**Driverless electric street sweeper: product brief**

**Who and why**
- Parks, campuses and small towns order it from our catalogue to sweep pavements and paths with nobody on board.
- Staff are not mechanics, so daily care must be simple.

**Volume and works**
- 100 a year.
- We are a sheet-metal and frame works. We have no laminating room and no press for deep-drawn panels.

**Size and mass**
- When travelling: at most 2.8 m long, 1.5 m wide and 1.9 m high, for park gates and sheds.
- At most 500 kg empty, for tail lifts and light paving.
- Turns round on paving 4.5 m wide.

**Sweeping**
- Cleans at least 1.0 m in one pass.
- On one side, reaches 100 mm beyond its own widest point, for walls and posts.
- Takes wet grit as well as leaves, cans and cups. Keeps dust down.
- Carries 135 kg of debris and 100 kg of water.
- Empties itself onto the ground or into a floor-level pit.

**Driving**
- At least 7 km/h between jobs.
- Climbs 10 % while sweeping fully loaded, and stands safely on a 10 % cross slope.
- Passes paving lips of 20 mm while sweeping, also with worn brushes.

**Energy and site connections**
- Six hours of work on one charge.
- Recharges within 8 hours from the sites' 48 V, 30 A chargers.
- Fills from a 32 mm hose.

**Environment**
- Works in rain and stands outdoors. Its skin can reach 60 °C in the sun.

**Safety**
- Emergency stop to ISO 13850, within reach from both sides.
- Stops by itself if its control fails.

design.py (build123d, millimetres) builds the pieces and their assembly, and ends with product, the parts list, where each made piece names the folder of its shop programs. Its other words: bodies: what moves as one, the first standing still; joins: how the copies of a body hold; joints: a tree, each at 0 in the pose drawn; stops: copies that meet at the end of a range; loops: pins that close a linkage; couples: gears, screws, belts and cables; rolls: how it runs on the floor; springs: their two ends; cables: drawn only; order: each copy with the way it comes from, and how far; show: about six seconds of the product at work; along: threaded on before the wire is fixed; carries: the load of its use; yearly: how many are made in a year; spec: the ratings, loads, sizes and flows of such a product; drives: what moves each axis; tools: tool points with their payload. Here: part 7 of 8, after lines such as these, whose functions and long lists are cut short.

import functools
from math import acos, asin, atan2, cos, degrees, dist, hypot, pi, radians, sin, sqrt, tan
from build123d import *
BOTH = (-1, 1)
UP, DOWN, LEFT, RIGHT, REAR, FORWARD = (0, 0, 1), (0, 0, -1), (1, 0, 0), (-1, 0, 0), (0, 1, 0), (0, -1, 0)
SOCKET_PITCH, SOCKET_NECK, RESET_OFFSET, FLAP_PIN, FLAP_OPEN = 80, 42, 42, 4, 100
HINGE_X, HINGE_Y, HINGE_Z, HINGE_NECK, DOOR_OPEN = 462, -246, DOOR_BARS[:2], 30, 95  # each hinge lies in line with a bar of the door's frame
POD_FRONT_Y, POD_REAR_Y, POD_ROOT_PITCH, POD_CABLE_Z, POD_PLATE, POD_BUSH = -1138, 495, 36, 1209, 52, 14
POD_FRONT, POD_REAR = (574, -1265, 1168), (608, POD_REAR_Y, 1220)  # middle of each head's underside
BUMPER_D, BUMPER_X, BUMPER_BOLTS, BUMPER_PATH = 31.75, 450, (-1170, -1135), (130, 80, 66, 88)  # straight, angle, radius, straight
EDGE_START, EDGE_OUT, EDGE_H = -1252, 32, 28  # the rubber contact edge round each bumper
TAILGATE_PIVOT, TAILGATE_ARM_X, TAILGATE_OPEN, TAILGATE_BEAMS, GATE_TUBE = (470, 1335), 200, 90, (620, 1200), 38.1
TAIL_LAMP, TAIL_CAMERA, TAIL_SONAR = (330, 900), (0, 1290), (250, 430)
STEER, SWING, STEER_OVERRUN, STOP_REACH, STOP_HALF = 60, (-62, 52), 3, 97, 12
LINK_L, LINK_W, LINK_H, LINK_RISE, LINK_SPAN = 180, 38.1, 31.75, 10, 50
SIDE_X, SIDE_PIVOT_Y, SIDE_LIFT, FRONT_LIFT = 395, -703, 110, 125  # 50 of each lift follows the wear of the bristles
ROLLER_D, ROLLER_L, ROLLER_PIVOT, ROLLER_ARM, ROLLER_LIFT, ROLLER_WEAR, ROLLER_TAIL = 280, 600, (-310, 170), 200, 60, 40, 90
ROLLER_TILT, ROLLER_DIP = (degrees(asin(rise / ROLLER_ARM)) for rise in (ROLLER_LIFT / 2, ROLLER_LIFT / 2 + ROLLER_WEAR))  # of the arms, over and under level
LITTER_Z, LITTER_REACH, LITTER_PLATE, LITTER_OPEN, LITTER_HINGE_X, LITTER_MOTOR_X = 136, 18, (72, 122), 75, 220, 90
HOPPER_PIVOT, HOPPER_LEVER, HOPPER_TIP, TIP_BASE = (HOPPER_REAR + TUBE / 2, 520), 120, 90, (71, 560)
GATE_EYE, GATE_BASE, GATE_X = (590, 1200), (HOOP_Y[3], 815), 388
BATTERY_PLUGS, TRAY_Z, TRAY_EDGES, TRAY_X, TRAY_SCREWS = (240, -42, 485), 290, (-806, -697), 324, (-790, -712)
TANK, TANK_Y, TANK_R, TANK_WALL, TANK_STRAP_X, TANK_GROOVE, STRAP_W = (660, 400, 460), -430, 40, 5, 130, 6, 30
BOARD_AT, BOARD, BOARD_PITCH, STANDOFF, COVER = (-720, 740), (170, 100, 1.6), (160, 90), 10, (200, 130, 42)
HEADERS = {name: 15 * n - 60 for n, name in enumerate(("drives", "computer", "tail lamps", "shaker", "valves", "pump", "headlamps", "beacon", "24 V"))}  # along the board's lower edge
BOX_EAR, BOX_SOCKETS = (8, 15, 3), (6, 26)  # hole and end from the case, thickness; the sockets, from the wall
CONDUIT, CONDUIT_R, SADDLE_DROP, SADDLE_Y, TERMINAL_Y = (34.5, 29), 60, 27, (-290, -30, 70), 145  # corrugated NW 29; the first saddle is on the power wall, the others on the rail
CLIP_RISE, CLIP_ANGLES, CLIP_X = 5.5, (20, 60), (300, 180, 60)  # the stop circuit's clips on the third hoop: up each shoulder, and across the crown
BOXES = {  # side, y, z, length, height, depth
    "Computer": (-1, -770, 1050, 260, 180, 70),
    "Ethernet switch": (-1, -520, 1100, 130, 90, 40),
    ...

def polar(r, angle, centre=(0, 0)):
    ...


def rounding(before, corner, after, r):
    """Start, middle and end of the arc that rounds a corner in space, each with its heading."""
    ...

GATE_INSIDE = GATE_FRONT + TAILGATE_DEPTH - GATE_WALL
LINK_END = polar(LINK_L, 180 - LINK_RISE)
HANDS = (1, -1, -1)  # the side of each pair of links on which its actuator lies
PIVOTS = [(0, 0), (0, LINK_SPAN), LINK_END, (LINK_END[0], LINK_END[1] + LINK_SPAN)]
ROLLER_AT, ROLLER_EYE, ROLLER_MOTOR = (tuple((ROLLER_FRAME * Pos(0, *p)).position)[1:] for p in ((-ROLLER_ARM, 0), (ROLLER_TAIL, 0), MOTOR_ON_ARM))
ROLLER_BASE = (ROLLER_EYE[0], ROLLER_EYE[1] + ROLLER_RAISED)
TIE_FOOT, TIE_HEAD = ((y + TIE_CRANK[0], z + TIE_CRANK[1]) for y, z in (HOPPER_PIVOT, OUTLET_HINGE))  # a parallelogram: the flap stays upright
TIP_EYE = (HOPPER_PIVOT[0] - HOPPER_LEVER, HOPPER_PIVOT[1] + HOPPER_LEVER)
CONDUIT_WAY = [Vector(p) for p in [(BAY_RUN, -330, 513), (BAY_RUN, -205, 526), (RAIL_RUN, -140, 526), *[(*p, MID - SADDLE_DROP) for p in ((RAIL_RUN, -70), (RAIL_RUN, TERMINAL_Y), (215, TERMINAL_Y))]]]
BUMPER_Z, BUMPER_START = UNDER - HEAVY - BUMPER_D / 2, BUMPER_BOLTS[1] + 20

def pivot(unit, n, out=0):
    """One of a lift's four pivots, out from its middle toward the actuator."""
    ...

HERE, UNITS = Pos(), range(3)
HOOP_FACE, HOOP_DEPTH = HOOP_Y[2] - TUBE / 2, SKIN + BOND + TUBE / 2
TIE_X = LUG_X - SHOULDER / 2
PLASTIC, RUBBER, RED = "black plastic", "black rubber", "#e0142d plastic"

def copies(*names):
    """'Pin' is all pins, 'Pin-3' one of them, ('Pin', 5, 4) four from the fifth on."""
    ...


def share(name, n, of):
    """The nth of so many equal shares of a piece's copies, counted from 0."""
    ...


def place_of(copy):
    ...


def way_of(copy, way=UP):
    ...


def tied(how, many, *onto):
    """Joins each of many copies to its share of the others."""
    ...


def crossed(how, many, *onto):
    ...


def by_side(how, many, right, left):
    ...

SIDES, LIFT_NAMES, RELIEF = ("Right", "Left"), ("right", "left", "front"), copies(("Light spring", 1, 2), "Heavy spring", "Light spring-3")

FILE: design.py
BODIES = {
    "chassis": ["Rail-1"],
    "steering": copies("Stem-1", ("Bearing cone", 1, 2), "Grease ring-1", "Lock nut-1", "Key-1", "Magnet holder-1", "Magnet-1", "Gear", "Set screw-1", "Fork crown", "Fork leg", "Fork screw", "Front axle", "Wheel bearing inner", "Spacer", "Front axle screw"),
    "steering pinion": copies("Pinion", "Steering shaft", "Set screw-2", "Pinion washer", "Pinion screw"),
    "front wheel": copies("Front rim", "Front tyre", "Wheel bearing outer"),
    "swing": copies("Stem-2", ("Bearing cone", 3, 2), "Grease ring-2", "Lock nut-2", "Key-2", "Magnet holder-2", "Magnet-2", "Spring post-5", "Swing sleeve", "Front yoke plate", "Front yoke cheek", ("Yoke washer", 5, 2), ("Yoke screw", 5, 2), ("Pin", 9, 2), ("Clip", 9, 2), "Lift screw-5"),
    "roller frame": copies("Pivot tube", "Lift arm", "Drive arm", "Skid", ("Bush", 13, 2), "Flange housing", "Flange screw", "Roller motor", "Roller motor washer", "Roller motor screw", "Belt", "Lift screw-8", "Jam nut-6",
                           "Spring horn", "Spring post-8", "Idler plate", "Idler screw", "Short post", "Guard back", "Long post", "Belt guard", "Guard screw"),
    "roller": copies("Roller", "Drive stub", "Drive pin", "Pulley key", "Flange insert", "Roller pulley", "Set screw-3", ("Set screw", 5, 2)),
    "roller rotor": copies("Roller motor shaft", "Motor pulley", "Set screw-4"),
    "impeller": copies("Impeller"),
    "litter flap": copies("Litter flap", "Litter hinge leaf", "Litter lever", "Litter screw-7", "Flap skirt", "Long strip-1", ("Skirt nut", 1, 3), ("Skirt screw", 1, 3)),
    "hopper": copies("Tub", "Hopper front", "Hopper rear", "Filter deck", "Baffle", "Hopper ear", "Tip boss", "Hopper tube", ("Bush", 15, 2), "Filter", "Filter gasket", "Filter post", "Filter clamp", "Filter screw", "Filter nut", "Shaker", "Shaker screw",
                     "Shaker nut", "Gland", "Fill sensor", "Panel nut-19", "Lid gasket", "Lid", "Lid screw", "Lid standoff", "Outlet gasket", "Flap hinge base", "Ram screw-2", "Ram screw-4"),
    "outlet flap": copies("Outlet flap", "Flap hinge leaf", "Flap lever", ("Tie screw", 3, 2), ("Jam nut", 3, 2)),
    "right tie": ["Tie-1"],
    "left tie": ["Tie-2"],
    "tailgate": copies("Tailgate", "Gate beam", "Gate nut", "Gate washer", "Gate screw", "Gate arm", "Gate eye", "Tail lamp", "Junction box", ("Sonar", 5, 2), "Camera-3", ("Panel nut", 9, 5), "Ram screw-6"),
}
JOINTS, LOOPS, DRIVES, STOPS = [], [], [], []
SIDE_WORKS, FRONT_WORKS = 16, 22  # degrees of lift at which the bristles reach the floor


def hinge(name, on, moves, place, axis=None, **more):
    """About the z axis of a copy, or about a named axis through a place."""
    at = place_of(place) if isinstance(place, str) else place
    JOINTS.append({"name": name, "type": "hinge", "on": on, "moves": moves, "at": list(at.position), "axis": axis or way_of(place), **more})


def drive(joint, fixed, moving, rated, peak, speed, **more):
    DRIVES.append({"joint": joint, "by": [fixed, moving], "rated": rated, "peak": peak, "speed": speed, **more})


def actuator(name, on, pushes, case, rod, stroke):
    """A case that swings on its eye and a rod that slides in it, pinned to what it pushes; the travel that is used is set in the drive."""
    BODIES.update({f"{name} case": [case], f"{name} rod": [rod]})
    hinge(f"{name} eye", on, f"{name} case", case, LEFT)
    JOINTS.append({"name": f"{name} stroke", "type": "slide", "on": f"{name} case", "moves": f"{name} rod", "at": list(place_of(case).position), "axis": way_of(case), "range": stroke})
    LOOPS.append({"between": [f"{name} rod", pushes], "at": list(place_of(rod).position), "axis": LEFT})


def turned_about(pivot, point, angle):
    """Where a point lies, in y and z, after a turn about x."""
    return polar(dist(pivot, point), degrees(atan2(point[1] - pivot[1], point[0] - pivot[0])) + angle, pivot)


def stroke(base, pivot, point, angle):
    return dist(base, turned_about(pivot, point, angle)) - dist(base, point)


hinge("steering", "chassis", "steering", "Stem-1", range=[-STEER, STEER])
hinge("steering pinion", "chassis", "steering pinion", "Pinion-1")
hinge("front wheel", "steering", "front wheel", "Front axle-1")
# The controller keeps 2 degrees inside the swing's stops, and centres the brush before it lifts it.
hinge("swing", "chassis", "swing", "Stem-2", range=list(SWING), after={"front lift": FRONT_WORKS})
STOPS += [{"joint": "swing", "at": angle, "between": ["Front yoke plate-1", "Steering stop-2"]} for angle in SWING]
drive("steering", "Steering servo-1", "Steering shaft-1", 80, 160, 40)
drive("swing", "Swing gearmotor-1", "Swing sleeve-1", 40, 70, 20)
for n, side in enumerate(LIFT_NAMES[:2]):
    BODIES[f"{side} wheel"] = copies(*[share(name, n, 2) for name in ("Half shaft", "Rim", "Tyre", "Wheel nut")])
    hinge(f"{side} wheel", "chassis", f"{side} wheel", f"Rim-{n + 1}", LEFT)
    drive(f"{side} wheel", "Transaxle-1", f"Half shaft-{n + 1}", 90, 220, 636, brake=True)  # 900 N in all for good, 2200 N for a minute

DROPS = [LINK_RISE - degrees(atan2(LINK_END[1] - drop, sqrt(LINK_L**2 - (LINK_END[1] - drop) ** 2))) for drop in (SIDE_LIFT, SIDE_LIFT, FRONT_LIFT)]
for n, side in enumerate(LIFT_NAMES):
    base, kind, own = ("swing", "Front", 1) if n == 2 else ("chassis", "Side", n + 1)
    BODIES[f"{side} lower link"] = [f"Link-{2 * n + 1}", f"Bush-{4 * n + 1}", f"Bush-{4 * n + 3}"]
    BODIES[f"{side} upper link"] = [f"Link-{2 * n + 2}", f"Bush-{4 * n + 2}", f"Bush-{4 * n + 4}"]
    BODIES[f"{side} head"] = copies(f"{kind} deck-{own}", (f"{kind} cheek", 2 * own - 1, 2), f"{kind} gearmotor-{own}", share("Gearmotor screw", n, 3), f"Jet-{n + 1}", ("Pin", 4 * n + 3, 2), ("Clip", 4 * n + 3, 2),
                                    f"Lift screw-{2 * n + 2}", f"Spring post-{2 * n + 2}", *["Feeler", "Feeler screw"] * (n == 2))
    BODIES[f"{side} brush"] = copies(f"{kind} brush shaft-{own}", f"{kind} brush disc-{own}", f"{kind} bristles-{own}", *[share(name, n, 3) for name in ("Hub", "Hub washer", "Hub screw", "Brush washer", "Brush bolt")])
    hinge(f"{side} lift", base, f"{side} lower link", pivot(n, 0), LEFT, range=[0, DROPS[n]])
    hinge(f"{side} upper link", base, f"{side} upper link", pivot(n, 1), LEFT)
    hinge(f"{side} head", f"{side} lower link", f"{side} head", pivot(n, 2), LEFT)
    hinge(f"{side} brush", f"{side} head", f"{side} brush", f"Hub-{n + 1}")
    LOOPS.append({"between": [f"{side} upper link", f"{side} head"], "at": list(pivot(n, 3).position), "axis": LEFT})
    actuator(f"{side} lift", base, f"{side} head", f"Lift actuator-{n + 1}", f"Lift rod-{n + 1}", [stroke(PIVOTS[0], PIVOTS[1], PIVOTS[3], DROPS[n]), 0])
    drive(f"{side} lift", f"Lift actuator-{n + 1}", f"Lift rod-{n + 1}", 34, 45, 5)  # 750 N on a lever of 45. The rod is the down stop, set by the brush's current; over a bump the head floats on its spring
    drive(f"{side} brush", f"{kind} gearmotor-{own}", f"{kind} brush shaft-{own}", *((9, 18) if n == 2 else (6, 12)), 720)

hinge("roller lift", "chassis", "roller frame", "Pivot tube-1", range=[0, ROLLER_TILT + ROLLER_DIP])
hinge("roller", "roller frame", "roller", "Roller-1")
hinge("roller rotor", "roller frame", "roller rotor", "Motor pulley-1")
hinge("fan", "chassis", "impeller", "Impeller-1")
hinge("litter flap", "chassis", "litter flap", "Litter lever-1", RIGHT, range=[0, LITTER_OPEN], after={"right lift": SIDE_WORKS, "left lift": SIDE_WORKS})
hinge("tailgate", "chassis", "tailgate", "Gate pivot screw-1", LEFT, range=[0, TAILGATE_OPEN])
hinge("hopper tip", "chassis", "hopper", "Hopper tube-1", RIGHT, range=[0, HOPPER_TIP], after={"tailgate": TAILGATE_OPEN})
hinge("outlet flap", "hopper", "outlet flap", "Flap hinge leaf-1")
actuator("roller lift", "chassis", "roller frame", "Lift actuator-4", "Lift rod-4", [stroke(ROLLER_BASE, ROLLER_PIVOT, ROLLER_EYE, ROLLER_TILT + ROLLER_DIP), 0])
for n, side in enumerate(LIFT_NAMES[:2]):
    hinge(f"{side} tie", "chassis", f"{side} tie", f"Tie-{n + 1}", LEFT)  # its ball ends work as hinges
    LOOPS.append({"between": [f"{side} tie", "outlet flap"], "at": [BOTH[n] * TIE_X, *TIE_HEAD], "axis": LEFT})
    actuator(f"{side} tip", "chassis", "hopper", f"Ram-{n + 1}", f"Ram rod-{n + 1}", [0, stroke(TIP_BASE, HOPPER_PIVOT, TIP_EYE, -HOPPER_TIP)])
actuator("tailgate", "chassis", "tailgate", "Ram-3", "Ram rod-3", [0, stroke(GATE_BASE, TAILGATE_PIVOT, GATE_EYE, TAILGATE_OPEN)])
drive("roller lift", "Lift actuator-4", "Lift rod-4", 66, 88, 3)  # 750 N on a lever of 89. The rod is the down stop, set by the roller's current; over a stone the frame floats on its spring
drive("roller", "Roller motor-1", "Roller motor shaft-1", 12, 25, 4500)  # 600 rpm when new and 750 when worn keep the throw
drive("fan", "Fan-1", "Impeller-1", 1, 2, 27000)
drive("litter flap", "Litter motor-1", "Litter lever-1", 4, 8, 90)
drive("tailgate", "Ram-3", "Ram rod-3", 120, 150, 8)  # the drive holds the ram to 1000 N on a lever of 120; gate and hopper move only while the tipping switch is held
# The fill sensor ends the round; the rams start with 710 N m, which tips a hopper that is full of wet grit to the baffle.
drive("hopper tip", "Ram-1", "Ram rod-1", 500, 625, 6)

for n, (side, k) in enumerate(zip(SIDES, BOTH)):
    door, latch = f"{side.lower()} door", f"{side.lower()} latch"
    BODIES[door] = copies(f"{side} door", f"{side} latch", *[share(name, n, 2) for name in ("Door post", "Door bar", "Hinge plate", "Door nut", "Door screw", "Hinge arm", "Latch screw")])
    BODIES[latch] = copies(f"{side} handle", *[share(name, n, 2) for name in ("Cam", "Cam washer", "Cam screw")])
    hinge(door, "chassis", door, f"Hinge arm-{2 * n + 1}", range=[0, DOOR_OPEN], after={latch: 90})
    hinge(latch, door, latch, f"{side} latch-1", LEFT, range=[0, 90], holds_by=[f"{side} handle-1", f"{side} latch-1"])
    STOPS += [{"joint": door, "at": 0, "between": [f"{side} door-1", f"{side} door seal-1"]}, {"joint": door, "at": DOOR_OPEN, "between": [f"Hinge arm-{2 * n + 1}", f"Hinge base-{2 * n + 1}"]}]
    STOPS += [{"joint": latch, "at": angle, "between": [f"{side} handle-1", f"{side} latch-1"]} for angle in (0, 90)]
    flap, lock, leaf, wing, housing = f"{side.lower()} flap", f"{side.lower()} flap lock", *[f"{name}-{n + 1}" for name in ("Service hinge leaf", "Flap wing", "Flap lock")]
    BODIES[flap], BODIES[lock] = copies(f"{side} flap", leaf, housing, f"Thin nut-{n + 5}", share("Flap screw", n, 2), share("Flap nut", n, 2)), [wing, f"Flap pin-{n + 1}"]
    hinge(flap, "chassis", flap, leaf, way_of(leaf, FORWARD), range=[0, FLAP_OPEN], after={lock: 90}, holds_by="hand")
    hinge(lock, flap, lock, wing, range=[0, 90], holds_by=[wing, housing])
    STOPS += [{"joint": flap, "at": 0, "between": [f"{side} flap-1", f"{side} flap seal-1"]}, {"joint": flap, "at": FLAP_OPEN, "between": [leaf, f"Service hinge base-{n + 1}"]}]
    STOPS += [{"joint": lock, "at": angle, "between": [wing, housing]} for angle in (0, 90)]

# ---------------------------------------------------------------- joins; welds are MAG on steel and TIG on stainless and aluminium
# Screws in tapped metal get medium thread locker; shoulder screws in plates under 12 thick have a jam nut as well.
JOINS = [
    *crossed("weld", "Cross member", "Rail"), *crossed("weld", "Steering rib", ("Cross member", 1, 2), "Steering plate"), *tied("weld", "Spring lug", "Cross member-3"), *tied("weld", "Hanging tab", "Rail-1", "Cross member-1"),
    *[join for name in ("Long stay", "Short stay") for join in tied("weld", name, "Rail") + tied("weld", name, "Splash floor")],
    *tied("weld", "Side lug", "Splash floor"), *tied("glue", "Side spacer", "Side lug"),
    *by_side("weld", ("Outrigger", 1, 6), "Splash floor-1", "Splash floor-2"), *tied("snap", "Floor grommet", "Splash floor"),
    *tied("weld", "Spring post", "Yoke cheek-1", "Side cheek-1", "Yoke cheek-4", "Side cheek-4", "Front yoke cheek-2", "Front cheek-2", "Spring lug", "Spring horn"), *tied("press", "Drive pin", "Drive stub"),
    *tied("weld", "Litter hinge leaf", "Litter flap"), *tied("press", "Litter nut", "Tunnel front"),
    *[join for name in ("Outrigger", "Swing plate", "Lift bracket", "Bumper bracket", "Axle hanger", "Roller hanger", "Roller lug", "Hopper lug", "Tip lug") for join in by_side("weld", name, "Rail-1", "Rail-2")],
    *crossed("weld", "Steering plate", ("Cross member", 1, 2)), *tied("weld", "Swing plate", "Cross member-1"), *tied("weld", "Hanger web", "Axle hanger"), *tied("weld", "Steering stop", "Cross member-2", "Cross member-1"),
    *by_side("glue", "Hopper rest", "Rail-1", "Rail-2"), *by_side("crimp", "Rivet nut", "Rail-1", "Rail-2"),
    *tied("press", "Bearing cup", "Head housing"), *tied("press", "Shaft seal", "Head housing"), ["Bearing cone-1", "Stem-1", "press"], ["Bearing cone-3", "Stem-2", "press"], *tied("glue", "Magnet holder", "Stem"), *tied("glue", "Magnet", "Magnet holder"),
    *tied("press", "Wheel bearing outer", "Front rim"), *tied("press", "Wheel bearing inner", "Front axle"),
    *[[f"Bush-{4 * unit + n + 1}", f"Link-{2 * unit + n % 2 + 1}", "press"] for unit in UNITS for n in range(4)], *tied("press", ("Bush", 13, 4), "Pivot tube", "Hopper tube"),
    *tied("weld", "Fork leg", "Fork crown"), *tied("weld", "Yoke cheek", "Yoke plate"), *tied("weld", "Front yoke cheek", "Front yoke plate"), *tied("weld", "Skid", "Drive arm"),
    *tied("weld", "Side cheek", "Side deck"), *tied("weld", "Front cheek", "Front deck"), *tied("weld", "Pivot tube", "Lift arm", "Drive arm", "Spring horn"),
    *crossed("weld", "Tunnel side", "Tunnel front", "Tunnel rear"), *tied("weld", "Chute flange", "Tunnel side", "Tunnel front", "Tunnel rear"), *tied("glue", "Chute seal", "Chute flange"), *tied("glue", "Port seal", "Fan"),
    *tied("press", ("Skirt nut", 1, 6), "Litter flap", "Tunnel rear"), *tied("press", ("Skirt nut", 7, 4), "Tunnel door"), *tied("press", "Doorway nut", "Tunnel side"),
    *tied("weld", "Tub", "Hopper front", "Hopper rear", "Filter deck", "Hopper ear"), *tied("weld", "Baffle", "Filter deck"), *tied("weld", "Tip boss", "Hopper ear"), *tied("weld", "Hopper tube", "Hopper ear"),
    *tied("weld", "Filter deck", "Hopper front", "Hopper rear"),  # the deck's seam runs all round, so that no dust passes beside the filter
    *tied("weld", "Flap hinge base", "Hopper rear"), *tied("weld", "Flap hinge leaf", "Outlet flap"), *tied("weld", "Flap lever", "Outlet flap"), *tied("glue", "Outlet gasket", "Hopper rear"), *tied("glue", "Filter gasket", "Filter deck"),
    *tied("press", "Filter nut", "Filter deck"), *tied("press", "Shaker nut", "Filter clamp"), *tied("press", ("Lid standoff", 1, 6), "Tub"), *tied("press", ("Lid standoff", 7, 4), "Hopper front", "Hopper rear"),
    *tied("weld", "Shelf beam", "Tank tray", "Shelf"), *tied("glue", "Battery pad", "Rack brace"), *by_side("press", "Box nut", "Signal wall-1", "Power wall-1"), *tied("glue", "Lead comb", "Signal wall"),
    *tied("weld", "Tank", "Filler elbow", "Tank cap"), *tied("snap", "Level sensor", "Tank"), *tied("clamp", "Hose clip", "Exhaust hose"), *tied("press", "Exhaust hose", "Fan", "Cowl"), *tied("press", "Brace nut", "Rack brace"), *tied("glue", "Strap pad", "Tank strap"),
    *tied("press", "Shelf nut", "Tank tray", "Shelf"), *tied("press", "Board standoff", "Signal wall"), *tied("press", "Cover nut", "Signal wall"), *tied("snap", "Grommet", "Signal wall"), *tied("snap", "Edge trim", "Power wall"), *tied("weld", "Tank fitting", "Tank"),
    *tied("clamp", "Saddle", "Conduit"), *tied("press", "Saddle nut", "Power wall"), *tied("glue", "Cable clip", "Hoop-3"),
    *tied("weld", "Hoop foot", "Hoop"), *crossed("weld", "Stringer", "Hoop", "Bulkhead"), *crossed("weld", "Strut", "Hoop-1", "Bulkhead"),
    *[join for how, name in (("weld", "Hoop-1"), ("weld", "Spout"), ("press", "Recess nut"), ("glue", "Recess wall"), ("glue", "Lock cap")) for join in tied(how, name, "Right socket plate", "Left socket plate")],
    *tied("weld", "Gate lug", "Hoop-4"), *tied("weld", "Gate boss", "Hoop-4"), *tied("press", "Bulkhead nut", "Bulkhead"),
    *tied("weld", "Front pod plate", "Hoop-1"), *tied("weld", "Rear pod plate", "Hoop-4"), *tied("press", "Pod bush", "Front pod plate", "Rear pod plate"),
    *tied("glue", "Roof tab", "Roof"), *tied("snap", "Gland", "Hopper rear"), *tied("glue", "Junction box", "Tailgate"),
    *tied("glue", "Landing tab", "Right side", "Left side"), *tied("glue", "Right chin", "Right side"), *tied("glue", "Left chin", "Left side"), *tied("weld", "Corner skirt", "Left side"), *tied("weld", "Arch lip", "Right side", "Left side"),
    *tied("press", "Tab nut", "Landing tab", "Roof tab", "Side lug"), *tied("press", "Apron nut", "Centre skirt"),
    *tied("weld", "Hinge plate", "Door post-2", "Door post-4"), *tied("weld", "Hinge plate", ("Door bar", 1, 2), ("Door bar", 4, 2)), *tied("press", "Door nut", "Hinge plate"), *tied("weld", "Hinge lug", "Hoop-2"),
    ["Right door seal-1", "Right side-1", "glue"], ["Left door seal-1", "Left side-1", "glue"], *tied("weld", "Bumper sleeve", "Bumper"), *tied("press", "End plug", "Bumper"),
    *tied("glue", "Hoop bead", "Hoop"), *crossed("glue", "Hoop bead", "Roof", "Right side", "Left side"), *tied("glue", "Face", "Surround"),  # polyurethane adhesive
    *[join for name, under in (("Long bead", "Long stay"), ("Short bead", "Short stay"), ("Floor bead", "Splash floor")) for join in tied("glue", name, under) + tied("glue", name, "Right side", "Left side")],
    *crossed("weld", "Gate arm", "Gate beam"), *tied("weld", "Gate eye", "Gate beam-2"), *tied("crimp", "Gate nut", "Gate beam"),
    *tied("glue", "Sill bar", "Right hatch", "Left hatch"), *tied("glue", "Sill bar", "Right sill", "Left sill"), *tied("glue", "Panel seal", "Rear panel"), *tied("glue", "Roof hatch seal", "Roof hatch"),
    *[join for n in (0, 1) for join in crossed("weld", share("Door post", n, 2), share("Door bar", n, 2))], *[join for name in ("Door post", "Door bar") for join in tied("glue", name, "Right door", "Left door")],
    *tied("glue", "Recess wall", "Right side", "Left side"), *tied("glue", "Right flap seal", "Right side"), *tied("glue", "Left flap seal", "Left side"),
    *tied("glue", "Seam bead", "Right side", "Left side"), *tied("glue", "Seam bead", "Roof"), *tied("glue", "Surround", "Nose seal", "Nose stud"), *tied("glue", "Bumper edge", "Bumper"),
]


# ---------------------------------------------------------------- order of assembly
def put(way, travel, *names):
    return [{"put": copies(*names), "from": way, "travel": travel}]


def first(*names):
    return [{"put": copies(*names)}]


def fit(*names, travel=45, way=UP):
    """Each copy comes in along an axis of its own, as a screw does."""
    steps = {}
    for copy in copies(*names):
        steps.setdefault(way_of(copy, way), []).append(copy)
    return [{"put": batch, "from": along_it, "travel": travel} for along_it, batch in steps.items()]


def reach(path, *names):
    """Copies that come in round corners; the path runs outward from their place."""
    return [{"put": copies(*names), "path": path}]


def unit(travel, *names):
    """The parts of one bought unit, along the first one's axis."""
    return put(way_of(copies(*names)[0]), travel, *names)


def poured(*names):
    return [{"put": [copy], "in_place": "poured"} for copy in copies(*names)]


def aside(name, way, travel, *steps):
    return [{"group": name, "steps": sum(steps, [])}, {"put": ["@" + name], "from": way, "travel": travel}]


def from_sides(name, travel=60):
    return put(RIGHT, travel, share(name, 0, 2)) + put(LEFT, travel, share(name, 1, 2))


def chassis_steps():
    return [
        *first("Rail-1"), *put(LEFT, 50, "Cross member"), *put(LEFT, 50, "Rail-2"), *put(UP, 80, "Steering rib"), *put(UP, 60, "Outrigger", "Steering plate", "Swing plate", "Hopper lug"),
        *put(DOWN, 60, "Lift bracket", "Bumper bracket", "Axle hanger", "Roller hanger", "Roller lug"), *put(DOWN, 60, "Hanger web", "Steering stop"), *from_sides("Tip lug"),
        *put(DOWN, 60, "Splash floor", "Hanging tab", "Spring lug"), *put(DOWN, 80, "Long stay", "Short stay"), *put(UP, 30, "Side lug"), *fit(("Tab nut", 15, 2), travel=10), *fit("Spring post-7"),
        *fit("Rivet nut", way=DOWN, travel=20), *put(UP, 30, "Hopper rest", "Floor grommet"), *fit("Drain cock", "Sounder"), *fit(("Panel nut", 16, 2)),
    ]


def post_steps(n):
    low, high = (2 * n - 1, 2 * n)
    return aside(
        f"post {n}", UP, 120, first(f"Head housing-{n}"), put(DOWN, 40, f"Bearing cup-{low}", f"Bearing cone-{low}"), put(DOWN, 20, f"Shaft seal-{n}"), put(DOWN, 160, f"Stem-{n}"),
        put(UP, 80, f"Bearing cup-{high}", f"Bearing cone-{high}"), put(UP, 70, f"Grease ring-{n}"), put(UP, 70, f"Lock nut-{n}"), put(LEFT, 60, f"Key-{n}"), put(UP, 10, f"Magnet holder-{n}"), put(UP, 10, f"Magnet-{n}"),
    ) + fit(share("Housing screw", n - 1, 2))


def steering_steps():
    wheel = [first("Front rim", "Front tyre"), unit(30, "Wheel bearing outer-1", "Wheel bearing inner-1"), put(LEFT, 120, "Front axle"), unit(30, "Wheel bearing outer-2", "Wheel bearing inner-2"), fit("Spacer")]
    bridge = [first("Bridge"), put(UP, 130, "Steering servo", "Steering shaft"), fit("Servo screw"), put(DOWN, 60, "Pinion"), fit("Set screw-2"), fit("Pinion washer"), fit("Pinion screw"), put(UP, 30, "Encoder"), fit("Encoder screw")]
    return [
        *post_steps(1), *aside("fork", DOWN, 50, first("Fork crown"), put(DOWN, 20, "Fork leg")), *fit("Fork screw"), *aside("front wheel", DOWN, 200, *wheel), *fit("Front axle screw"),
        *put(UP, 60, "Gear"), *fit("Set screw-1"), *aside("steering drive", UP, 90, *bridge), *fit("Bridge washer"), *fit("Bridge screw"), *fit("Gear cover", way=REAR, travel=60), *fit("Gear cover screw"),
        *post_steps(2), *put(UP, 80, "Swing gearmotor", "Swing sleeve"), *fit("Swing washer"), *fit("Swing screw"),
    ]


def tunnel_door(n):
    return [first(f"Tunnel door-{n}"), fit(("Skirt nut", 5 + 2 * n, 2), travel=10), fit(f"Short skirt-{n}"), fit(f"Short strip-{n}"), fit(("Skirt screw", 5 + 2 * n, 2))]


def roller_steps():
    tunnel = [
        first("Tunnel side-1"), put(LEFT, 40, "Tunnel front", "Tunnel rear"), put(LEFT, 40, "Tunnel side-2"), put(REAR, 30, "Chute flange"), fit(("Skirt nut", 4, 3), "Doorway nut", "Litter nut", travel=10),
        put(REAR, 30, "Chute seal"), fit("Long skirt"), fit("Long strip-2"), fit(("Skirt screw", 4, 3)),
    ]
    swing_frame = [
        first("Pivot tube"), put(RIGHT, 160, "Spring horn"), fit("Spring post-8"), put(RIGHT, 40, "Lift arm"), put(LEFT, 40, "Drive arm"), put(DOWN, 40, "Skid"), put(RIGHT, 50, "Bush-13"), put(LEFT, 50, "Bush-14"), put(LEFT, 700, "Pivot rod-1"),
        unit(130, "Roller motor", "Roller motor shaft"), fit("Roller motor washer"), fit("Roller motor screw"),
    ]
    return [
        *aside("tunnel", UP, 560, *tunnel), *put(DOWN, 60, ("Shim", 1, 4)), *fit("Tunnel screw-1", "Tunnel screw-3"),
        *[step for n, k in enumerate(BOTH) for step in reach([(-40 * k, 0, 0), (0, -80, -70), (0, 0, -400)], f"Tunnel screw-{2 * n + 2}")],
        *aside("roller frame", DOWN, 300, *swing_frame), *put(DOWN, 50, ("Pivot shim", 1, 2)), *fit(("Pivot screw", 1, 2)), *aside("left tunnel door", DOWN, 320, *tunnel_door(2)), *fit(share("Doorway screw", 1, 2), travel=15),
        *unit(90, "Flange housing-2", "Flange insert-2"), *fit(("Flange screw", 3, 2)),
        *aside("drive stub", RIGHT, 200, first("Drive stub"), fit("Drive pin", travel=60)), *fit("Set screw-6", travel=20),
        *fit("Short post"), *fit("Guard back"), *fit("Long post"), *put(REAR, 15, "Pulley key"), *fit("Roller pulley"), *reach([(36, 0, 0), (0, -90, 0), (150, 0, 0)], "Motor pulley"), *fit(("Set screw", 3, 2), travel=20),
        {"put": ["Belt-1"], "in_place": "wound"},  # an endless belt, slipped on with the motor slid forward in its slots
        *reach([(38, 0, 0), (0, 0, 15), (1.5, 0, 0), (0, -90, 0), (150, 0, 0)], "Belt guard"), *fit("Guard screw"), *put(LEFT, 50, "Lift actuator-4", "Lift rod-4"), *fit(("Lift screw", 7, 2)), *fit(("Jam nut", 5, 2), travel=15), *put(LEFT, 30, RELIEF[3]),
    ]


def roller_change_steps():
    """The roller goes in through the right hatch of the finished body, as it is changed."""
    door = {"group": "right tunnel door", "steps": sum(tunnel_door(1), [])}
    way_out = [(-9, 0, 0), (0, -15, 0), (-58, 0, 0), (0, 65, 0), (-200, 0, 0)]
    steps = [*put(RIGHT, 850, "Roller"), door, {"put": ["@right tunnel door"], "path": way_out}, *reach([(-20, 0, 0), (0, 60, 0), (-200, 0, 0)], "Doorway screw-1"), *fit(("Doorway screw", 2, 4), travel=200)]
    steps += [*put(RIGHT, 200, "Idler plate"), *fit("Idler screw")]
    steps += [*unit(180, "Flange housing-1", "Flange insert-1"), *fit(("Flange screw", 1, 2)), *fit("Set screw-5", travel=20)]
    for n, (side, k) in enumerate(zip(SIDES, BOTH)):
        steps += aside(f"{side} hatch", (k, 0, 0), 60, first(f"{side} hatch"), put((-k, 0, 0), 40, f"Sill bar-{n + 1}"), put((k, 0, 0), 20, f"{side} sill"))
    return steps


def litter_steps():
    """The flap comes off with its hinges and motor before the battery is let down."""
    flap = [
        first("Litter flap"), put(FORWARD, 30, "Litter hinge base", "Litter hinge leaf"), fit(("Skirt nut", 1, 3), travel=10), fit("Flap skirt"), fit("Long strip-1"), fit(("Skirt screw", 1, 3)),
        put(FORWARD, 40, "Litter motor", "Litter lever"), fit("Litter screw-7"),
    ]
    return [{"group": "litter flap", "steps": sum(flap, [])}, {"put": ["@litter flap"], "path": [(0, -20, 0), (0, 0, -280)]}, *fit(("Litter screw", 1, 6), travel=20)]


def brush_steps(n):
    kind, own = ("Front", 1) if n == 2 else ("Side", n + 1)
    up, down, hand = way_of(f"Hub-{n + 1}"), way_of(f"Hub-{n + 1}", DOWN), (HANDS[n], 0, 0)
    head = [
        first(f"{kind} deck-{own}"), put(up, 40, (f"{kind} cheek", 2 * own - 1, 2)), fit(f"Spring post-{2 * n + 2}"), put(up, 70, f"{kind} gearmotor-{own}", f"{kind} brush shaft-{own}"), fit(share("Gearmotor screw", n, 3)), fit(f"Jet-{n + 1}"),
        *[fit("Feeler") + fit("Feeler screw")] * (n == 2), put(down, 50, f"Hub-{n + 1}"), fit(f"Hub washer-{n + 1}"), fit(f"Hub screw-{n + 1}"),
    ]
    yoke = "Front yoke" if n == 2 else "Yoke"
    steps = aside(f"yoke {n + 1}", DOWN, 40, first(f"{yoke} plate-{own}"), put(DOWN, 20, (f"{yoke} cheek", 2 * own - 1, 2)), fit(f"Spring post-{2 * n + 1}"))
    steps += fit(share("Yoke washer", n, 3)) + fit(share("Yoke screw", n, 3))
    for m in (2, 1):
        steps += aside(f"link {2 * n + m}", FORWARD, 100, first(f"Link-{2 * n + m}"), put(LEFT, 45, f"Bush-{4 * n + m}", f"Bush-{4 * n + m + 2}"))
    steps += fit(("Pin", 4 * n + 1, 2), travel=58) + aside(f"head {n + 1}", FORWARD, 50, *head) + reach([(75 * HANDS[n], 0, 0), (-150, 0, 0) if n == 2 else (0, 0, -400)], ("Pin", 4 * n + 3, 2)) + fit(share("Clip", n, 3), way=RIGHT, travel=20)
    return steps + put(hand, 40, f"Lift actuator-{n + 1}", f"Lift rod-{n + 1}") + fit(("Lift screw", 2 * n + 1, 2), travel=32) + put((-HANDS[n], 0, 0), 25, RELIEF[n])


def rack_steps():
    tank = aside("tank", UP, 650, first("Tank"), fit("Tank fitting", "Filler elbow", "Tank cap"), fit("Level sensor", travel=TANK[2]))
    shelf = aside("shelf", REAR, 260, first("Shelf"), put(DOWN, 30, ("Shelf beam", 3, 2)), fit(("Shelf nut", 7, 6), travel=10), put(UP, 40, "Pump", "Valve"), put(UP, 40, "Fan", "Impeller"), fit("Unit screw"), put(REAR, 30, "Port seal"))
    its = lambda name, k: [copy for copy in copies(name) if k * place_of(copy).position.X > 0]
    rack = [
        first("Tank tray"), put(DOWN, 30, ("Shelf beam", 1, 2)), fit(("Shelf nut", 1, 6), travel=10),
        *[aside(
            wall, (k, 0, 0), 40, first(wall), fit(*its("Box nut", k), travel=10), *[fit("Board standoff", way=DOWN, travel=15) + fit("Cover nut", travel=10) + fit("Grommet", travel=15)] * (k < 0),
            *[fit("Saddle nut", travel=10) + fit("Edge trim", travel=15)] * (k > 0), fit(*[name for name, box in BOXES.items() if box[0] == k]), fit(*its("Box screw", k)),
            *[fit("Controller board") + fit("Board screw") + put(RIGHT, 30, "Lead comb") + fit("Controller cover", travel=60) + fit("Cover screw")] * (k < 0),
        ) for wall, k in zip(("Signal wall", "Power wall"), BOTH)],
        shelf, fit("Shelf screw"), tank, *[aside(f"tank strap {n}", UP, 500, first(f"Tank strap-{n}"), put(DOWN, 20, f"Strap pad-{n}")) for n in (1, 2)], fit("Tank screw"),
        aside("rack brace", FORWARD, 280, first("Rack brace"), fit("Brace nut", travel=10), fit("Battery pad", way=DOWN, travel=20)), fit("Brace screw"),
        aside("exhaust hose", UP, 60, first("Exhaust hose"), put(DOWN, 30, "Hose clip-1"), put(UP, 30, "Hose clip-2")),
    ]
    conduit = reach([(0, 0, 10), (0, 100, 0), (0, 0, 85), (0, 900, 0)], "Conduit") + fit("Saddle-1") + fit("Strap screw-2")
    conduit += [step for names in (("Saddle", 2, 2), ("Strap screw", 3, 2)) for step in reach([(-60, 0, 0), (0, 0, -60), (0, 350, 0), (0, 0, -400)], names)]
    return [*aside("rack", UP, 450, *rack), *put(FORWARD, 60, "Shim-5", "Shim-8"), *put(DOWN, 60, ("Shim", 6, 2), ("Shim", 9, 2)), *fit("Rack screw"), *conduit]


def hopper_steps():
    flap = aside("outlet flap", REAR, 40, first("Outlet flap"), from_sides("Flap lever"), put(REAR, 30, "Flap hinge base", "Flap hinge leaf"))
    gasket = put(LEFT, 700, "Outlet gasket")  # it is stuck on after the welding, with the flap swung open
    hopper = [
        first("Tub"), fit("Fill sensor"), fit("Panel nut-19"),
        aside("filter deck", UP, 220, first("Filter deck"), put(DOWN, 30, "Baffle"), fit("Filter nut", travel=10)), put(FORWARD, 40, "Hopper front"), put(REAR, 40, "Hopper rear"), from_sides("Hopper ear"), from_sides("Tip boss"),
        put(LEFT, 700, "Hopper tube"), flap, fit("Lid standoff", way=DOWN, travel=10), gasket, fit("Gland", travel=10),
        put(RIGHT, 50, "Bush-15"), put(LEFT, 50, "Bush-16"), put(LEFT, 700, "Pivot rod-2"), put(UP, 200, "Filter gasket"), put(UP, 200, "Filter", "Filter post"),
        aside("shaker", UP, 130, first("Filter clamp"), fit("Shaker nut", travel=10), fit("Shaker"), fit("Shaker screw")), fit("Filter screw", travel=130), fit("Lid gasket"), fit("Lid"), fit("Lid screw"),
    ]
    return [
        *aside("hopper", REAR, 620, *hopper), *put(REAR, 80, ("Pivot shim", 3, 2)), *fit(("Pivot screw", 3, 2)), *put(RIGHT, 60, "Ram-1", "Ram rod-1"), *put(LEFT, 60, "Ram-2", "Ram rod-2"), *fit(("Ram screw", 1, 4)),
        *put(REAR, 60, "Tie"), *fit("Tie screw"), *fit(("Jam nut", 1, 2), travel=120),
        *[step for n, k in enumerate(BOTH) for step in reach([(-12 * k, 0, 0), (0, -150, 0), (-100 * k, 0, 0), (0, 0, -600)], f"Jam nut-{n + 7}")],
        *reach([(15, 0, 0), (0, 60, 0)], "Jam nut-3"), *reach([(-15, 0, 0), (0, 60, 0)], "Jam nut-4"),
    ]


def frame_steps():
    upper = [
        first("Hoop-1"), put(DOWN, 60, "Stringer"), put(UP, 60, ("Hoop", 2, 3)), put(DOWN, 30, "Hoop foot"), put(DOWN, 20, "Strut"), fit("Bulkhead"), put(FORWARD, 30, "Gate lug", "Hinge lug"), fit("Gate boss"),
        from_sides("Front pod plate"), from_sides("Rear pod plate"),
        *[aside(f"{side} recess", (BOTH[n], 0, 0), 60, first(f"{side} socket plate"), fit(f"Spout-{n + 1}"), fit(share("Recess nut", n, 2), travel=10)) for n, side in enumerate(SIDES)], fit("Recess wall"), fit("Bulkhead nut", travel=10),
        fit("Pod bush", travel=15), fit("Charge socket", "Isolator", "Water inlet", "Reset button", travel=80), fit(("Panel nut", 14, 2), "Socket nut", "Filler nut", travel=80),
        put(FORWARD, 30, "Hinge base", "Hinge arm"), fit("Hinge screw"), fit("Cable clip", travel=20),
    ]
    return [*aside("upper frame", UP, 900, *upper), *fit("Foot screw"), *fit("Side spacer", travel=10), *poured("Hoop bead", "Long bead", "Short bead", "Floor bead")]


def tailgate_steps():
    gate_frame = aside("gate frame", FORWARD, 130, first("Gate beam-2"), put(FORWARD, 30, "Gate arm", "Gate eye"), put(REAR, 30, "Gate beam-1"), fit("Gate nut", way=DOWN, travel=20))
    ram = put(FORWARD, 120, "Ram-3", "Ram rod-3") + reach([(-32, 0, 0), (0, -200, 0)], "Ram screw-6")
    steps = aside("tailgate", REAR, 260, first("Tailgate"), gate_frame, fit("Gate washer"), fit("Gate screw"), fit("Tail lamp", ("Sonar", 5, 2), "Camera-3", "Junction box"), fit(("Panel nut", 9, 5)), ram)
    return steps + fit("Gate pivot screw") + reach([(-32, 0, 0), (0, -80, 0), (200, 0, 0)], "Ram screw-5")


def pod_steps(n):
    pod = ("Right front pod-1", "Left front pod-1", "Rear pod-1", "Rear pod-2")[n]
    steps = aside(f"pod {n + 1}", (BOTH[n % 2], 0, 0), 60, first(pod), fit(copies("Amber lamp", "Pod camera")[n]), fit(share("Pod unit screw", n, 4), travel=85))
    return steps + reach([[35 * v for v in way_of(f"Pod screw-{2 * n + 1}")], (0, 0, 400)], share("Pod screw", n, 4))


def side_steps(n):
    side, k = SIDES[n], BOTH[n]
    its, out, inward = lambda name: share(name, n, 2), (k, 0, 0), (-k, 0, 0)
    panel = [
        first(f"{side} side"), *[put(inward, 40, "Corner skirt")] * n, put(inward, 40, its("Landing tab"), its("Arch lip"), f"{side} chin"), fit(("Tab nut", 6 * n + 1, 6), travel=10), put(inward, 30, f"{side} door seal", f"{side} flap seal"),
        unit(60, its("Stop collar"), its("Stop button")), fit(f"Sonar-{n + 1}"), fit(("Panel nut", 2 * n + 1, 2), travel=55), *[fit("Tip switch") + fit("Panel nut-18")] * n,
    ]
    steps = aside(f"{side} side", out, 260, *panel) + fit(f"Panel screw-{n + 15}") + pod_steps(n) + pod_steps(n + 2)
    frame = aside(f"{side} door frame", inward, 40, first(f"Door post-{2 * n + 1}"), put(REAR, 30, its("Door bar")), put(REAR, 30, f"Door post-{2 * n + 2}"),
                  put(inward, 20, its("Hinge plate")), fit(its("Door nut"), travel=25))
    steps += aside(f"{side} door", out, 60, first(f"{side} door"), frame, unit(50, f"{side} latch", f"{side} handle"), fit(its("Latch screw")))
    steps += reach([(-20 * k, 0, 0), (0, 45, 0), (-23 * k, 0, 0), (0, 255, 0), (200 * k, 0, 0)], its("Door screw"))
    way_out = [(-15 * k, 0, 0), (0, -150, 0), (-250 * k, 0, 0), (0, -500, 0)]
    steps += reach(way_out, its("Cam")) + reach(way_out, its("Cam washer")) + reach(way_out, its("Cam screw")) + aside(f"{side} rear panel", out, 40, first(its("Rear panel")), put(out, 20, its("Panel seal")))
    steps += aside(f"{side} flap", way_of(f"Flap lock-{n + 1}"), 40, first(f"{side} flap"), unit(20, its("Service hinge base"), its("Service hinge leaf")),
                   fit(its("Flap screw")), fit(its("Flap nut")), unit(40, its("Flap lock"), its("Flap wing")), fit(f"Thin nut-{n + 5}"))
    steps += fit(its("Recess screw")) + reach([[-10 * v for v in way_of(f"Flap pin-{n + 1}")], (-80 * k, 0, 0), (0, -300, 0)], its("Flap pin"))
    return steps + reach([[100 * v for v in way_of(f"Lock cap-{n + 1}")], (0, -300, 0)], its("Lock cap"))


def top_steps():
    mast = aside("mast", UP, 40, first("Mast"), unit(30, "Lidar", "Lidar window"), fit("Lidar screw", travel=220))
    roof = [
        first("Roof"), fit("Roof tab", way=DOWN), fit(("Tab nut", 13, 2), travel=10), aside("roof hatch", way_of("Roof tab-1"), 40, first("Roof hatch"), put(way_of("Roof tab-1"), 20, "Roof hatch seal")),
        mast, put(UP, 60, "Cowl", "Front plinth", "Rear plinth"),
        fit("Roof screw"), fit("Antenna"), fit(("Thin nut", 1, 2)),
    ]
    face = [
        first("Face"), *[unit(70, f"Headlamp-{n}", f"Headlamp lens-{n}") for n in (1, 2)], fit("Lamp ring", travel=70), fit(("Camera", 1, 2), ("Sonar", 3, 2), "Microphone"),
        fit(("Panel nut", 5, 4), ("Thin nut", 3, 2)), fit("Window sensor", travel=80), fit("Sensor nut"),
    ]
    nose = aside("nose", way_of("Face-1"), 120, first("Surround"), fit("Nose stud", way=DOWN), fit("Nose seal", way=DOWN), aside("face", way_of("Face-1"), 120, *face))
    back = [20 * v for v in way_of("Nose nut-1")]
    nuts = [step for copy in copies("Nose nut") for step in reach([back, (0, 0, -62), (-0.75 * place_of(copy).position.X, 0, 0), (0, 0, -600)], copy)]
    return [*aside("roof", UP, 200, *roof), *poured("Seam bead"), *roller_change_steps(), *fit(("Panel screw", 1, 14)), *nose, *fit("Surround washer"), *fit("Surround screw"), *nuts]


def closing_steps():
    steps = []
    for n, side in enumerate(SIDES):
        its = lambda name: share(name, n, 2)
        steps += unit(130, its("Rim"), its("Tyre")) + aside(f"{side} bumper", FORWARD, 280, first(its("Bumper")), fit(its("Bumper sleeve")), fit(its("End plug")), put((BOTH[n], -1, 0), 40, its("Bumper edge")))
    steps += fit("Wheel nut", travel=70) + fit("Bumper bolt") + aside("centre skirt", way_of("Corner skirt-1", FORWARD), 230, first("Centre skirt"), fit("Apron nut", travel=10))
    steps += fit("Apron screw", "Apron top screw")
    steps += aside("battery", DOWN, 880, first("Battery tray"), put(UP, 140, "Battery"), fit("Battery screw")) + fit("Tray screw")  # on a lift; it is charged in place and lasts for years
    steps += litter_steps()
    for kind, own in (("Side", 1), ("Side", 2), ("Front", 1)):
        steps += put(way_of(f"{kind} brush disc-{own}", DOWN), 60, f"{kind} brush disc-{own}", f"{kind} bristles-{own}")
    return steps + fit("Brush washer") + fit("Brush bolt") + fit("Earthing strap") + fit("Strap screw-1")


ORDER = [
    *chassis_steps(), *steering_steps(), *roller_steps(), *put(DOWN, 200, "Transaxle", "Half shaft"), *fit("Axle bolt"),
    *[step for n, k in enumerate(BOTH) for step in reach([(0, 0, 25), (38 * k, 0, 0), (0, 0, 100), (200 * k, 0, 0)], share("Axle nut", n, 2))],
    *[step for n in UNITS for step in brush_steps(n)], *rack_steps(), *hopper_steps(), *frame_steps(), *tailgate_steps(), *side_steps(0), *side_steps(1), *top_steps(), *closing_steps(),
]


def cable(d, *runs, finish=RUBBER):
    """Each run is clipped to one body and rounds its corners at 3.5 diameters, or at a fourth number; between two runs the cable hangs free."""
    through = []
    for body, *corners in runs:
        radii, corners = [(*corner, 3.5 * d)[3] for corner in corners], [Vector(tuple(corner)[:3]) for corner in corners]
        points = [(corners[0], (corners[1] - corners[0]).normalized())]
        for n in range(1, len(corners) - 1):
            points += rounding(*corners[n - 1:n + 2], radii[n])
        points.append((corners[-1], (corners[-1] - corners[-2]).normalized()))
        through += [[body, list(at), list(way)] for n, (at, way) in enumerate(points) if not n or (at - points[n - 1][0]).length > 0.5]
    return {"d": d, "finish": finish, "through": through}


def fixed(*corners):
    return "chassis", *corners


def on(copy, x, y, z):
    return (place_of(copy) * Pos(x, y, z)).position


def plug(box, offset, row=0):
    return on(f"{box}-1", BOXES[box][0] * offset, -BOXES[box][4] / 2 - 12, PLUG_OUT + 7 * row)


def battery_plug(rise):
    return place_of("Battery-1").position + Vector(BATTERY_PLUGS) + (0, 0, rise)


def feed(way, offset):
    """From a way of the drive fuse box, down in front of the traction drive and up into its socket."""
    start, end, room = Vector(plug("Drive fuse box", way)), Vector(plug("Traction drive", offset)), 39
    return fixed(start, start + (0, 0, -room), start + (2 * room, 0, -room), end + (2 * room, 0, -room), end + (0, 0, -room), end)


def in_conduit(angle, r, start, end=190):
    """The corners of a lead that lies r off the conduit's middle, from y = start in the bay to x = end over the motor."""
    legs = [(b - a).normalized() for a, b in zip(CONDUIT_WAY, CONDUIT_WAY[1:])]
    u, v = polar(r, angle)
    off = Vector(LEFT) * u + Vector(LEFT).cross(legs[0]) * v
    mouth = CONDUIT_WAY[0] + off
    corners = [mouth + legs[0] * ((start - mouth.Y) / legs[0].Y)]
    for corner, come, go in zip(CONDUIT_WAY[1:], legs, legs[1:]):
        mitre = off.dot(go) / (1 + come.dot(go))
        corners.append((*(corner + off - come * mitre), CONDUIT_R - off.dot(go) / come.cross(go).length))
        off -= (come + go) * mitre
    return [*corners, CONDUIT_WAY[-1] + off + (end - CONDUIT_WAY[-1].X, 0, 0)]


def phase(k):
    """One of the three leads of the transaxle's motor."""
    end = on("Transaxle-1", (145, 165, 125)[k + 1], TERMINAL_Y, 150)
    start = plug("Traction drive", 35 + 13 * k, (1, 0, -0.6)[k + 1])
    corners = in_conduit(-90 - 120 * k, 6.5, start.Y, end.X)
    return fixed(start, *corners, (end.X, corners[-1].Y, end.Z))


def to_axle(aside, x, z):
    """From the conduit's end back along the motor, to the brake or the encoders."""
    return [on("Transaxle-1", u, TERMINAL_Y + aside, v) for u, v in ((190, 160), (x, 160), (x, z))]


def header(name):
    return on("Controller board-1", HEADERS[name], -BOARD[1] / 2 + 2, BOARD[2] + 3)


def neck(copy, depth):
    """The last two corners of a lead into the back of a panel unit."""
    return on(copy, 0, 0, -depth - 25), on(copy, 0, 0, -depth)

def stop_tail(k):
    """From a stop button round the third hoop to its front; the lead between the two follows that hoop, clear of the hopper's swing."""
    start, up = (on(f"Stop collar-{BOTH.index(k) + 1}", 0, k * y, -38) for y in (11, 40))
    return start, up, (up.X, HOOP_FACE - CLIP_RISE, up.Z)


def lift_lead(n):
    return f"{(*LIFT_NAMES, 'roller')[n]} lift case", on(f"Lift actuator-{n + 1}", 0, 34, 12), on(f"Lift actuator-{n + 1}", 0, 34, 22)


def ram_lead(n):
    return f"{('right tip', 'left tip', 'tailgate')[n]} case", on(f"Ram-{n + 1}", 0, 42, 12), on(f"Ram-{n + 1}", 0, 42, 22)


def beside(n, corner, out):
    """On a lift pivot's axis, away from the actuator: the span between two of these keeps its length."""
    return pivot(n, corner, -out).position


def to_lift(n, corner, out):
    """The last corners of a lead that comes down to a side lift's fixed pivot."""
    end, back = beside(n, corner, out), 58 - 20 * corner
    return end + (0, back, 70 - 25 * corner), end + (0, back, 22), end


def swing_loop(out):
    """A lead hangs from the deck in a slack loop outside the horns, and rises to the upper link's pivot."""
    end = beside(2, 1, out)
    return "swing", end + (45, 30, -60), end + (0, 30, -60), end + (0, 30, 0), end


def roller_lead(out):
    return "roller frame", on("Roller motor-1", out, 0, 225), on("Roller motor-1", out, 0, 205)


def edge_lead(k):
    """Between the bumper's tube and the side, into the rear end of the contact edge."""
    return [(k * (BUMPER_X + 20), y, BUMPER_Z) for y in (BUMPER_START - 20, EDGE_START)]


def side_motor_lead(n):
    end, top = beside(n, 3, 49), Vector(0, 0, 60)
    return f"{LIFT_NAMES[n]} head", end, end + (0, -22, 22), end + (0, -22, 95), on(f"Side gearmotor-{n + 1}", 0, 0, 126) + top + (0, 0, 27), on(f"Side gearmotor-{n + 1}", 0, 0, 126)


def side_hose(n):
    end = beside(n, 2, 55)
    return f"{LIFT_NAMES[n]} head", end, end + (0, -60, 25), end + (0, -150, 25), on(f"Jet-{n + 1}", 0, 0, 105), on(f"Jet-{n + 1}", 0, 0, 30)


def front_pod_way(k):
    x, y, z = POD_FRONT
    return (k * 420, POD_FRONT_Y, POD_CABLE_Z), (k * x, POD_FRONT_Y, POD_CABLE_Z), (k * x, y, POD_CABLE_Z), (k * x, y, z + 12)


def rear_pod_way(k):
    x, y, z = POD_REAR
    return (k * 435, y, POD_CABLE_Z), (k * 495, y, POD_CABLE_Z), (k * 556, y, z + 38), (k * x, y, z + 38), (k * x, y, z + 12)


def gate_trunk(k):
    """From the tailgate's axis along a gooseneck to the junction box."""
    (y, z), x = TAILGATE_PIVOT, k * (TAILGATE_ARM_X - 25)
    return "tailgate", (x, y, z - 70), (x, y, z - 115), (x, LEAD_Y - 37, z - 115), (x, LEAD_Y - 37, 1020), (k * 40, LEAD_Y, 1020), (k * 40, LEAD_Y, TAIL_LAMP[1] + 40)


def past_beam(x, z, way):
    return [(x, LEAD_Y - out, z + way * step) for out, step in ((0, -85), (35, -32), (35, 32), (0, 68))]


LEAD_Y, PLUG_OUT, HOSE = GATE_INSIDE - 17, sum(BOX_SOCKETS) / 2, "#2c7fd0 plastic"
# Supply rails
#   48 V, 125 A: battery with its own 150 A fuse, isolator, fuse box; plus and minus are single leads of 35 mm2 (12 mm).
#     Behind two contactors in series, the drive fuse box: traction drive 100 A (two leads of 25 mm2, 11 mm), roller drive 35 A (2 x 4 mm2, 10 mm), brush drive 20 A, fan and steering servo 15 A each (2 x 2.5 mm2, 8 mm). The servo's spring brake falls in with its supply.
#   Charging, 30 A: socket to the battery's charge port (2 x 6 mm2 and pilot, 11 mm). The port has a 40 A fuse, and is dead until the charger's pilot closes its relay.
#   24 V, 25 A: converter, its input fused 20 A, to the branch fuse box (2 x 4 mm2): 15 A through the safety relay to the actuator drive (8 mm), 10 A to the controller board (6 mm), 5 A to the stop circuit and the brake (5 mm).
#   12 V, 20 A: converter, its input fused 7.5 A, to the branch fuse box (2 x 2.5 mm2): 1 A to the stem's encoder (4 mm), 15 A to the computer (8 mm).
#     The computer's current-limited ports feed the switch, router, receiver, lidars, cameras, sonars, microphones, level probe, fill sensor and sounder.
# Drivers and inputs
#   Traction drive: transaxle motor (three leads of 25 mm2, 11 mm) and its encoders (6 mm), in a conduit inboard of the rail.
#   Roller drive: roller motor (3 x 4 mm2, 11 mm) and its Hall sensors (5 mm). It loops CAN on to the fan and the brush drive (5 mm).
#   Brush drive: three brush motors with Hall sensors (6 mm). It loops CAN on to the steering servo, and that to the stem's encoder (5 mm).
#   Actuator drive: four lifts and the litter flap (5 mm), two tipping rams, the tailgate's ram and the swing motor (6 mm), with their Hall and angle sensors.
#     The three rams' channels are enabled only while the tipping switch is held (4 mm).
#   Controller board: pump, three valve coils, shaker, headlamps, beacon and tail lamps (5 mm); CAN between computer and drives.
#   Safety relay: both stop buttons in series and each bumper edge, two channels (5 mm); the computer's watchdog, the charge socket's interlock and the reset button (4 mm).
#     Each channel drops one contactor and one torque-off input of the traction drive (5 mm); both cut the actuators' supply and the spring brake's coil (5 mm), so the brake falls in.
#     Each contactor's lead brings its mirror contact back (5 mm): with one welded, the relay won't reset. The drive's request to release the brake comes in the torque-off lead.
CABLES = [
    # 48 V
    cable(12, fixed(battery_plug(-5), (285, -786, 775), (285, -940, 860), (-345, -940, 860), (-345, -940, 1113), (-345, -1090, 1113), *neck("Isolator-1", 40))),
    cable(12, fixed(battery_plug(20), battery_plug(20) + (130, 0, 0), on("Drive fuse box-1", -112, 0, PLUG_OUT))),
    cable(12, fixed(on("Isolator-1", 0, -11, -28), on("Isolator-1", 0, -22, -28), (-428, -1090, 1185), (370, -1090, 1185), (370, -930, 1185), (370, -930, 845), (370, -710, 845),
          plug("Fuse box", -70))),
    cable(11, fixed(battery_plug(-28), (280, -786, 752), (280, -1090, 752), (280, -1090, 1033), *neck("Charge socket-1", 45))),
    cable(12, fixed(plug("Fuse box", 65), (370, -575, 845), (370, -485, 845), plug("Contactor", -25))),
    cable(12, fixed(plug("Contactor", 25), (370, -435, 800), plug("Second contactor", -25))),
    cable(12, fixed(plug("Second contactor", 25), (370, -410, 750), (370, -483, 800), on("Drive fuse box-1", 112, 0, PLUG_OUT))),
    cable(12, fixed(plug("Fuse box", 45), on("Drive fuse box-1", 25, 42, PLUG_OUT))),
    cable(11, feed(88, -66)),
    cable(11, feed(66, -88)),
    cable(8, fixed(plug("Drive fuse box", 35), (370, -585, 725), (370, -230, 725), (370, -230, 1055), (22, -230, 1055), (22, -230, 995), on("Fan-1", 22, -130, 0))),
    cable(10, fixed(plug("Drive fuse box", -20), (370, -640, 705), (370, -925, 705), (370, -925, 520), (370, -675, 520), plug("Roller drive", -35))),
    cable(8, fixed(plug("Drive fuse box", -50), (370, -670, 705), (430, -670, 705), (430, -555, 705), (430, -555, 540), (430, -785, 540), (370, -785, 540), plug("Brush drive", 40))),
    cable(8, fixed(plug("Drive fuse box", -80), (370, -700, 725), (370, -860, 725), (370, -860, 795), (100, -860, 795), (100, -860, 735), on("Steering servo-1", 0, 48, 158))),
    cable(8, fixed(plug("Fuse box", 15), (370, -625, 845), (430, -625, 845), (430, -540, 845), (370, -540, 845), (370, -540, 1010), (370, -620, 1010), plug("Converter 24 V", 20))),
    cable(6, fixed(plug("Fuse box", -15), (370, -655, 865), (420, -655, 865), (420, -740, 865), (420, -740, 1005), (420, -690, 1005), (370, -690, 1005), (370, -770, 1005),
          plug("Converter 12 V", 55))),
    # 24 V and 12 V
    cable(10, fixed(plug("Converter 24 V", 55), (370, -585, 1005), (450, -585, 1005), (450, -275, 1005), (370, -275, 1005), (370, -275, 830), (370, -365, 830), plug("Branch fuse box", -30))),
    cable(8, fixed(plug("Converter 12 V", -30), (370, -855, 1000), (370, -740, 1000), (370, -740, 860), (430, -740, 860), (430, -350, 860), (370, -350, 860), plug("Branch fuse box", -15))),
    cable(8, fixed(plug("Branch fuse box", -5), (370, -340, 860), (440, -340, 860), (440, -770, 860), (370, -770, 860), plug("Safety relay", 50))),
    cable(8, fixed(plug("Safety relay", 35), (370, -785, 850), (440, -785, 850), (440, -520, 850), (370, -520, 850), plug("Actuator drive", -80))),
    cable(6, fixed(plug("Branch fuse box", 5), (370, -330, 830), (445, -330, 830), (445, -210, 830), (445, -210, 890), (-366, -210, 890), (-366, -210, 825), (-366, -845, 825), (-366, -845, 650),
          (-366, -780, 650), header("24 V"))),
    cable(5, fixed(plug("Branch fuse box", 15), (370, -320, 870), (430, -320, 870), (430, -800, 870), (370, -800, 870), plug("Safety relay", 20))),
    cable(8, fixed(plug("Branch fuse box", 25), (370, -310, 835), (435, -310, 835), (415, -220, 835), (415, -220, 895), (-370, -220, 895), (-370, -800, 895), plug("Computer", -30))),
    cable(4, fixed(plug("Branch fuse box", 35), (370, -300, 865), (400, -300, 865), (400, -300, 895), (400, -960, 895), (-35, -960, 895), (-35, -960, 591), on("Encoder-1", -16, 0, 14))),
    # the stop circuit
    cable(5, fixed(plug("Safety relay", 10), (370, -810, 875), (410, -810, 875), (410, -810, 835), (410, -460, 835), (370, -460, 835), plug("Contactor", 0))),
    cable(5, fixed(plug("Safety relay", 15, 1), (377, -805, 840), (400, -740, 840), (400, -420, 840), (400, -420, 775), (370, -405, 775), plug("Second contactor", 0))),
    cable(5, fixed(plug("Safety relay", 5, 1), (377, -815, 835), (410, -745, 835), (410, -745, 740), (422, -570, 740), (422, -570, 535), (422, -452, 535), (377, -452, 535), plug("Traction drive", -17, 1))),
    cable(5, fixed(plug("Safety relay", -5, 1), (377, -825, 828), (410, -755, 828), (410, -755, 733), (422, -578, 733), (422, -578, 520), (422, -365, 520), *in_conduit(-30, 10, -365),
          *to_axle(8, 252, 117))),
    cable(5, fixed(plug("Safety relay", 0), (370, -820, 860), (410, -820, 860), (410, -820, 900), (410, -285, 900), (410, -285, 945), (410, 315, 945), (370, 315, 945), (370, 315, 1161),
          *neck("Stop collar-2", 45))),
    cable(5, fixed(*stop_tail(1), *[on(clip, x, 0, CLIP_RISE) for clip in copies("Cable clip") for x in sorted((-24, 24), key=lambda x: -on(clip, x, 0, 0).X)], *stop_tail(-1)[::-1])),
    cable(5, fixed(plug("Safety relay", -10), (370, -830, 855), (420, -830, 855), (420, -1025, 855), (470, -1025, 855), (470, -1025, 505), (470, -1115, 505), (470, -1115, 406), *edge_lead(1))),
    cable(5, fixed(plug("Safety relay", -20), (370, -840, 865), (445, -840, 865), (445, -980, 865), (445, -980, 505), (210, -980, 505), (210, -1115, 505), (-470, -1115, 505), (-470, -1115, 406),
          *edge_lead(-1))),
    cable(4, fixed(plug("Safety relay", -30), (370, -850, 880), (410, -850, 880), (410, -1048, 880), (-370, -1048, 880), (-370, -1048, 1111), *neck("Reset button-1", 40))),
    cable(4, fixed(plug("Safety relay", -40), (370, -860, 880), (400, -860, 880), (400, -960, 880), (400, -960, 930), (-400, -960, 930), (-400, -785, 930), (-370, -785, 930),
          plug("Computer", -15))),
    cable(4, fixed(plug("Safety relay", -50), (370, -870, 875), (400, -870, 875), (400, -1035, 875), (-429, -1035, 875), (-429, -1035, 1036), on("Charge socket-1", 36, 0, -35),
          on("Charge socket-1", 21, 0, -35))),
    cable(4, fixed(plug("Actuator drive", 80), (370, -360, 1030), (370, -260, 1030), (340, -260, 1030), (340, -260, 999), (340, 335, 999), *neck("Tip switch-1", 40))),
    # data
    cable(5, fixed(plug("Computer", 110), (-370, -660, 925), (-410, -660, 925), (-410, -570, 925), (-410, -570, 1010), (-370, -570, 1010), plug("Ethernet switch", -50))),
    cable(5, fixed(plug("Ethernet switch", 50), (-370, -470, 1020), (-370, -380, 1020), plug("Router", -20))),
    cable(5, fixed(plug("Ethernet switch", 10), (-370, -510, 895), (-410, -510, 895), (-410, -510, 800), (-370, -510, 800), (-370, -560, 800), (-370, -560, 655), (-370, -520, 655),
          plug("Satellite receiver", -40))),
    cable(5, fixed(plug("Computer", 0), (-370, -770, 915), (-410, -770, 915), (-410, -855, 915), (-366, -855, 915), (-366, -855, 630), (-366, -675, 630), header("computer"))),
    cable(5, fixed(header("drives"), (-366, -660, 585), (-405, -660, 585), (-405, -660, 550), (-360, -660, 550), (-360, -175, 550), (420, -175, 550), (420, -480, 530), (370, -480, 530),
          plug("Traction drive", -45))),
    cable(5, fixed(plug("Traction drive", -30), (370, -465, 530), (370, -550, 530), (370, -550, 715), (370, -400, 715), (420, -400, 715), (420, -400, 990), (420, -505, 990), (370, -505, 990),
          plug("Actuator drive", -65))),
    cable(5, fixed(plug("Traction drive", 85), (370, -350, 538), (410, -350, 538), (410, -590, 555), (370, -590, 555), plug("Roller drive", 50))),
    cable(5, fixed(plug("Roller drive", -55), (370, -695, 550), (370, -760, 550), plug("Brush drive", 65))),
    cable(5, fixed(plug("Roller drive", -15), (370, -655, 555), (465, -655, 555), (465, -265, 555), (335, -265, 555), (335, -265, 995), (335, -225, 995), (0, -225, 995), on("Fan-1", 0, -130, 0))),
    cable(5, fixed(plug("Brush drive", -65), (370, -890, 550), (410, -890, 550), (410, -935, 550), (165, -935, 550), (165, -890, 550), (165, -890, 750), (100, -890, 750),
          on("Steering servo-1", 0, 48, 173))),
    cable(5, fixed(on("Steering servo-1", -12, 38, 158), (0, -922, 735), (0, -960, 735), on("Encoder-1", 0, 0, 22))),
    # motors
    *[cable(11, phase(k)) for k in (-1, 0, 1)],
    cable(6, fixed(plug("Traction drive", 70, -1), *in_conduit(-150, 10, -365), *to_axle(-8, 285, 89))),
    cable(11, fixed(plug("Roller drive", 10), (370, -630, 505), (370, -450, 505), (470, -450, 505), (470, -320, 505), (390, -320, 505), (390, -320, 420), (120, -320, 420), (120, -320, 340),
          (40, -320, 340), (40, -320, 430), (40, -237, 430), (40, -237, 390)), roller_lead(0)),
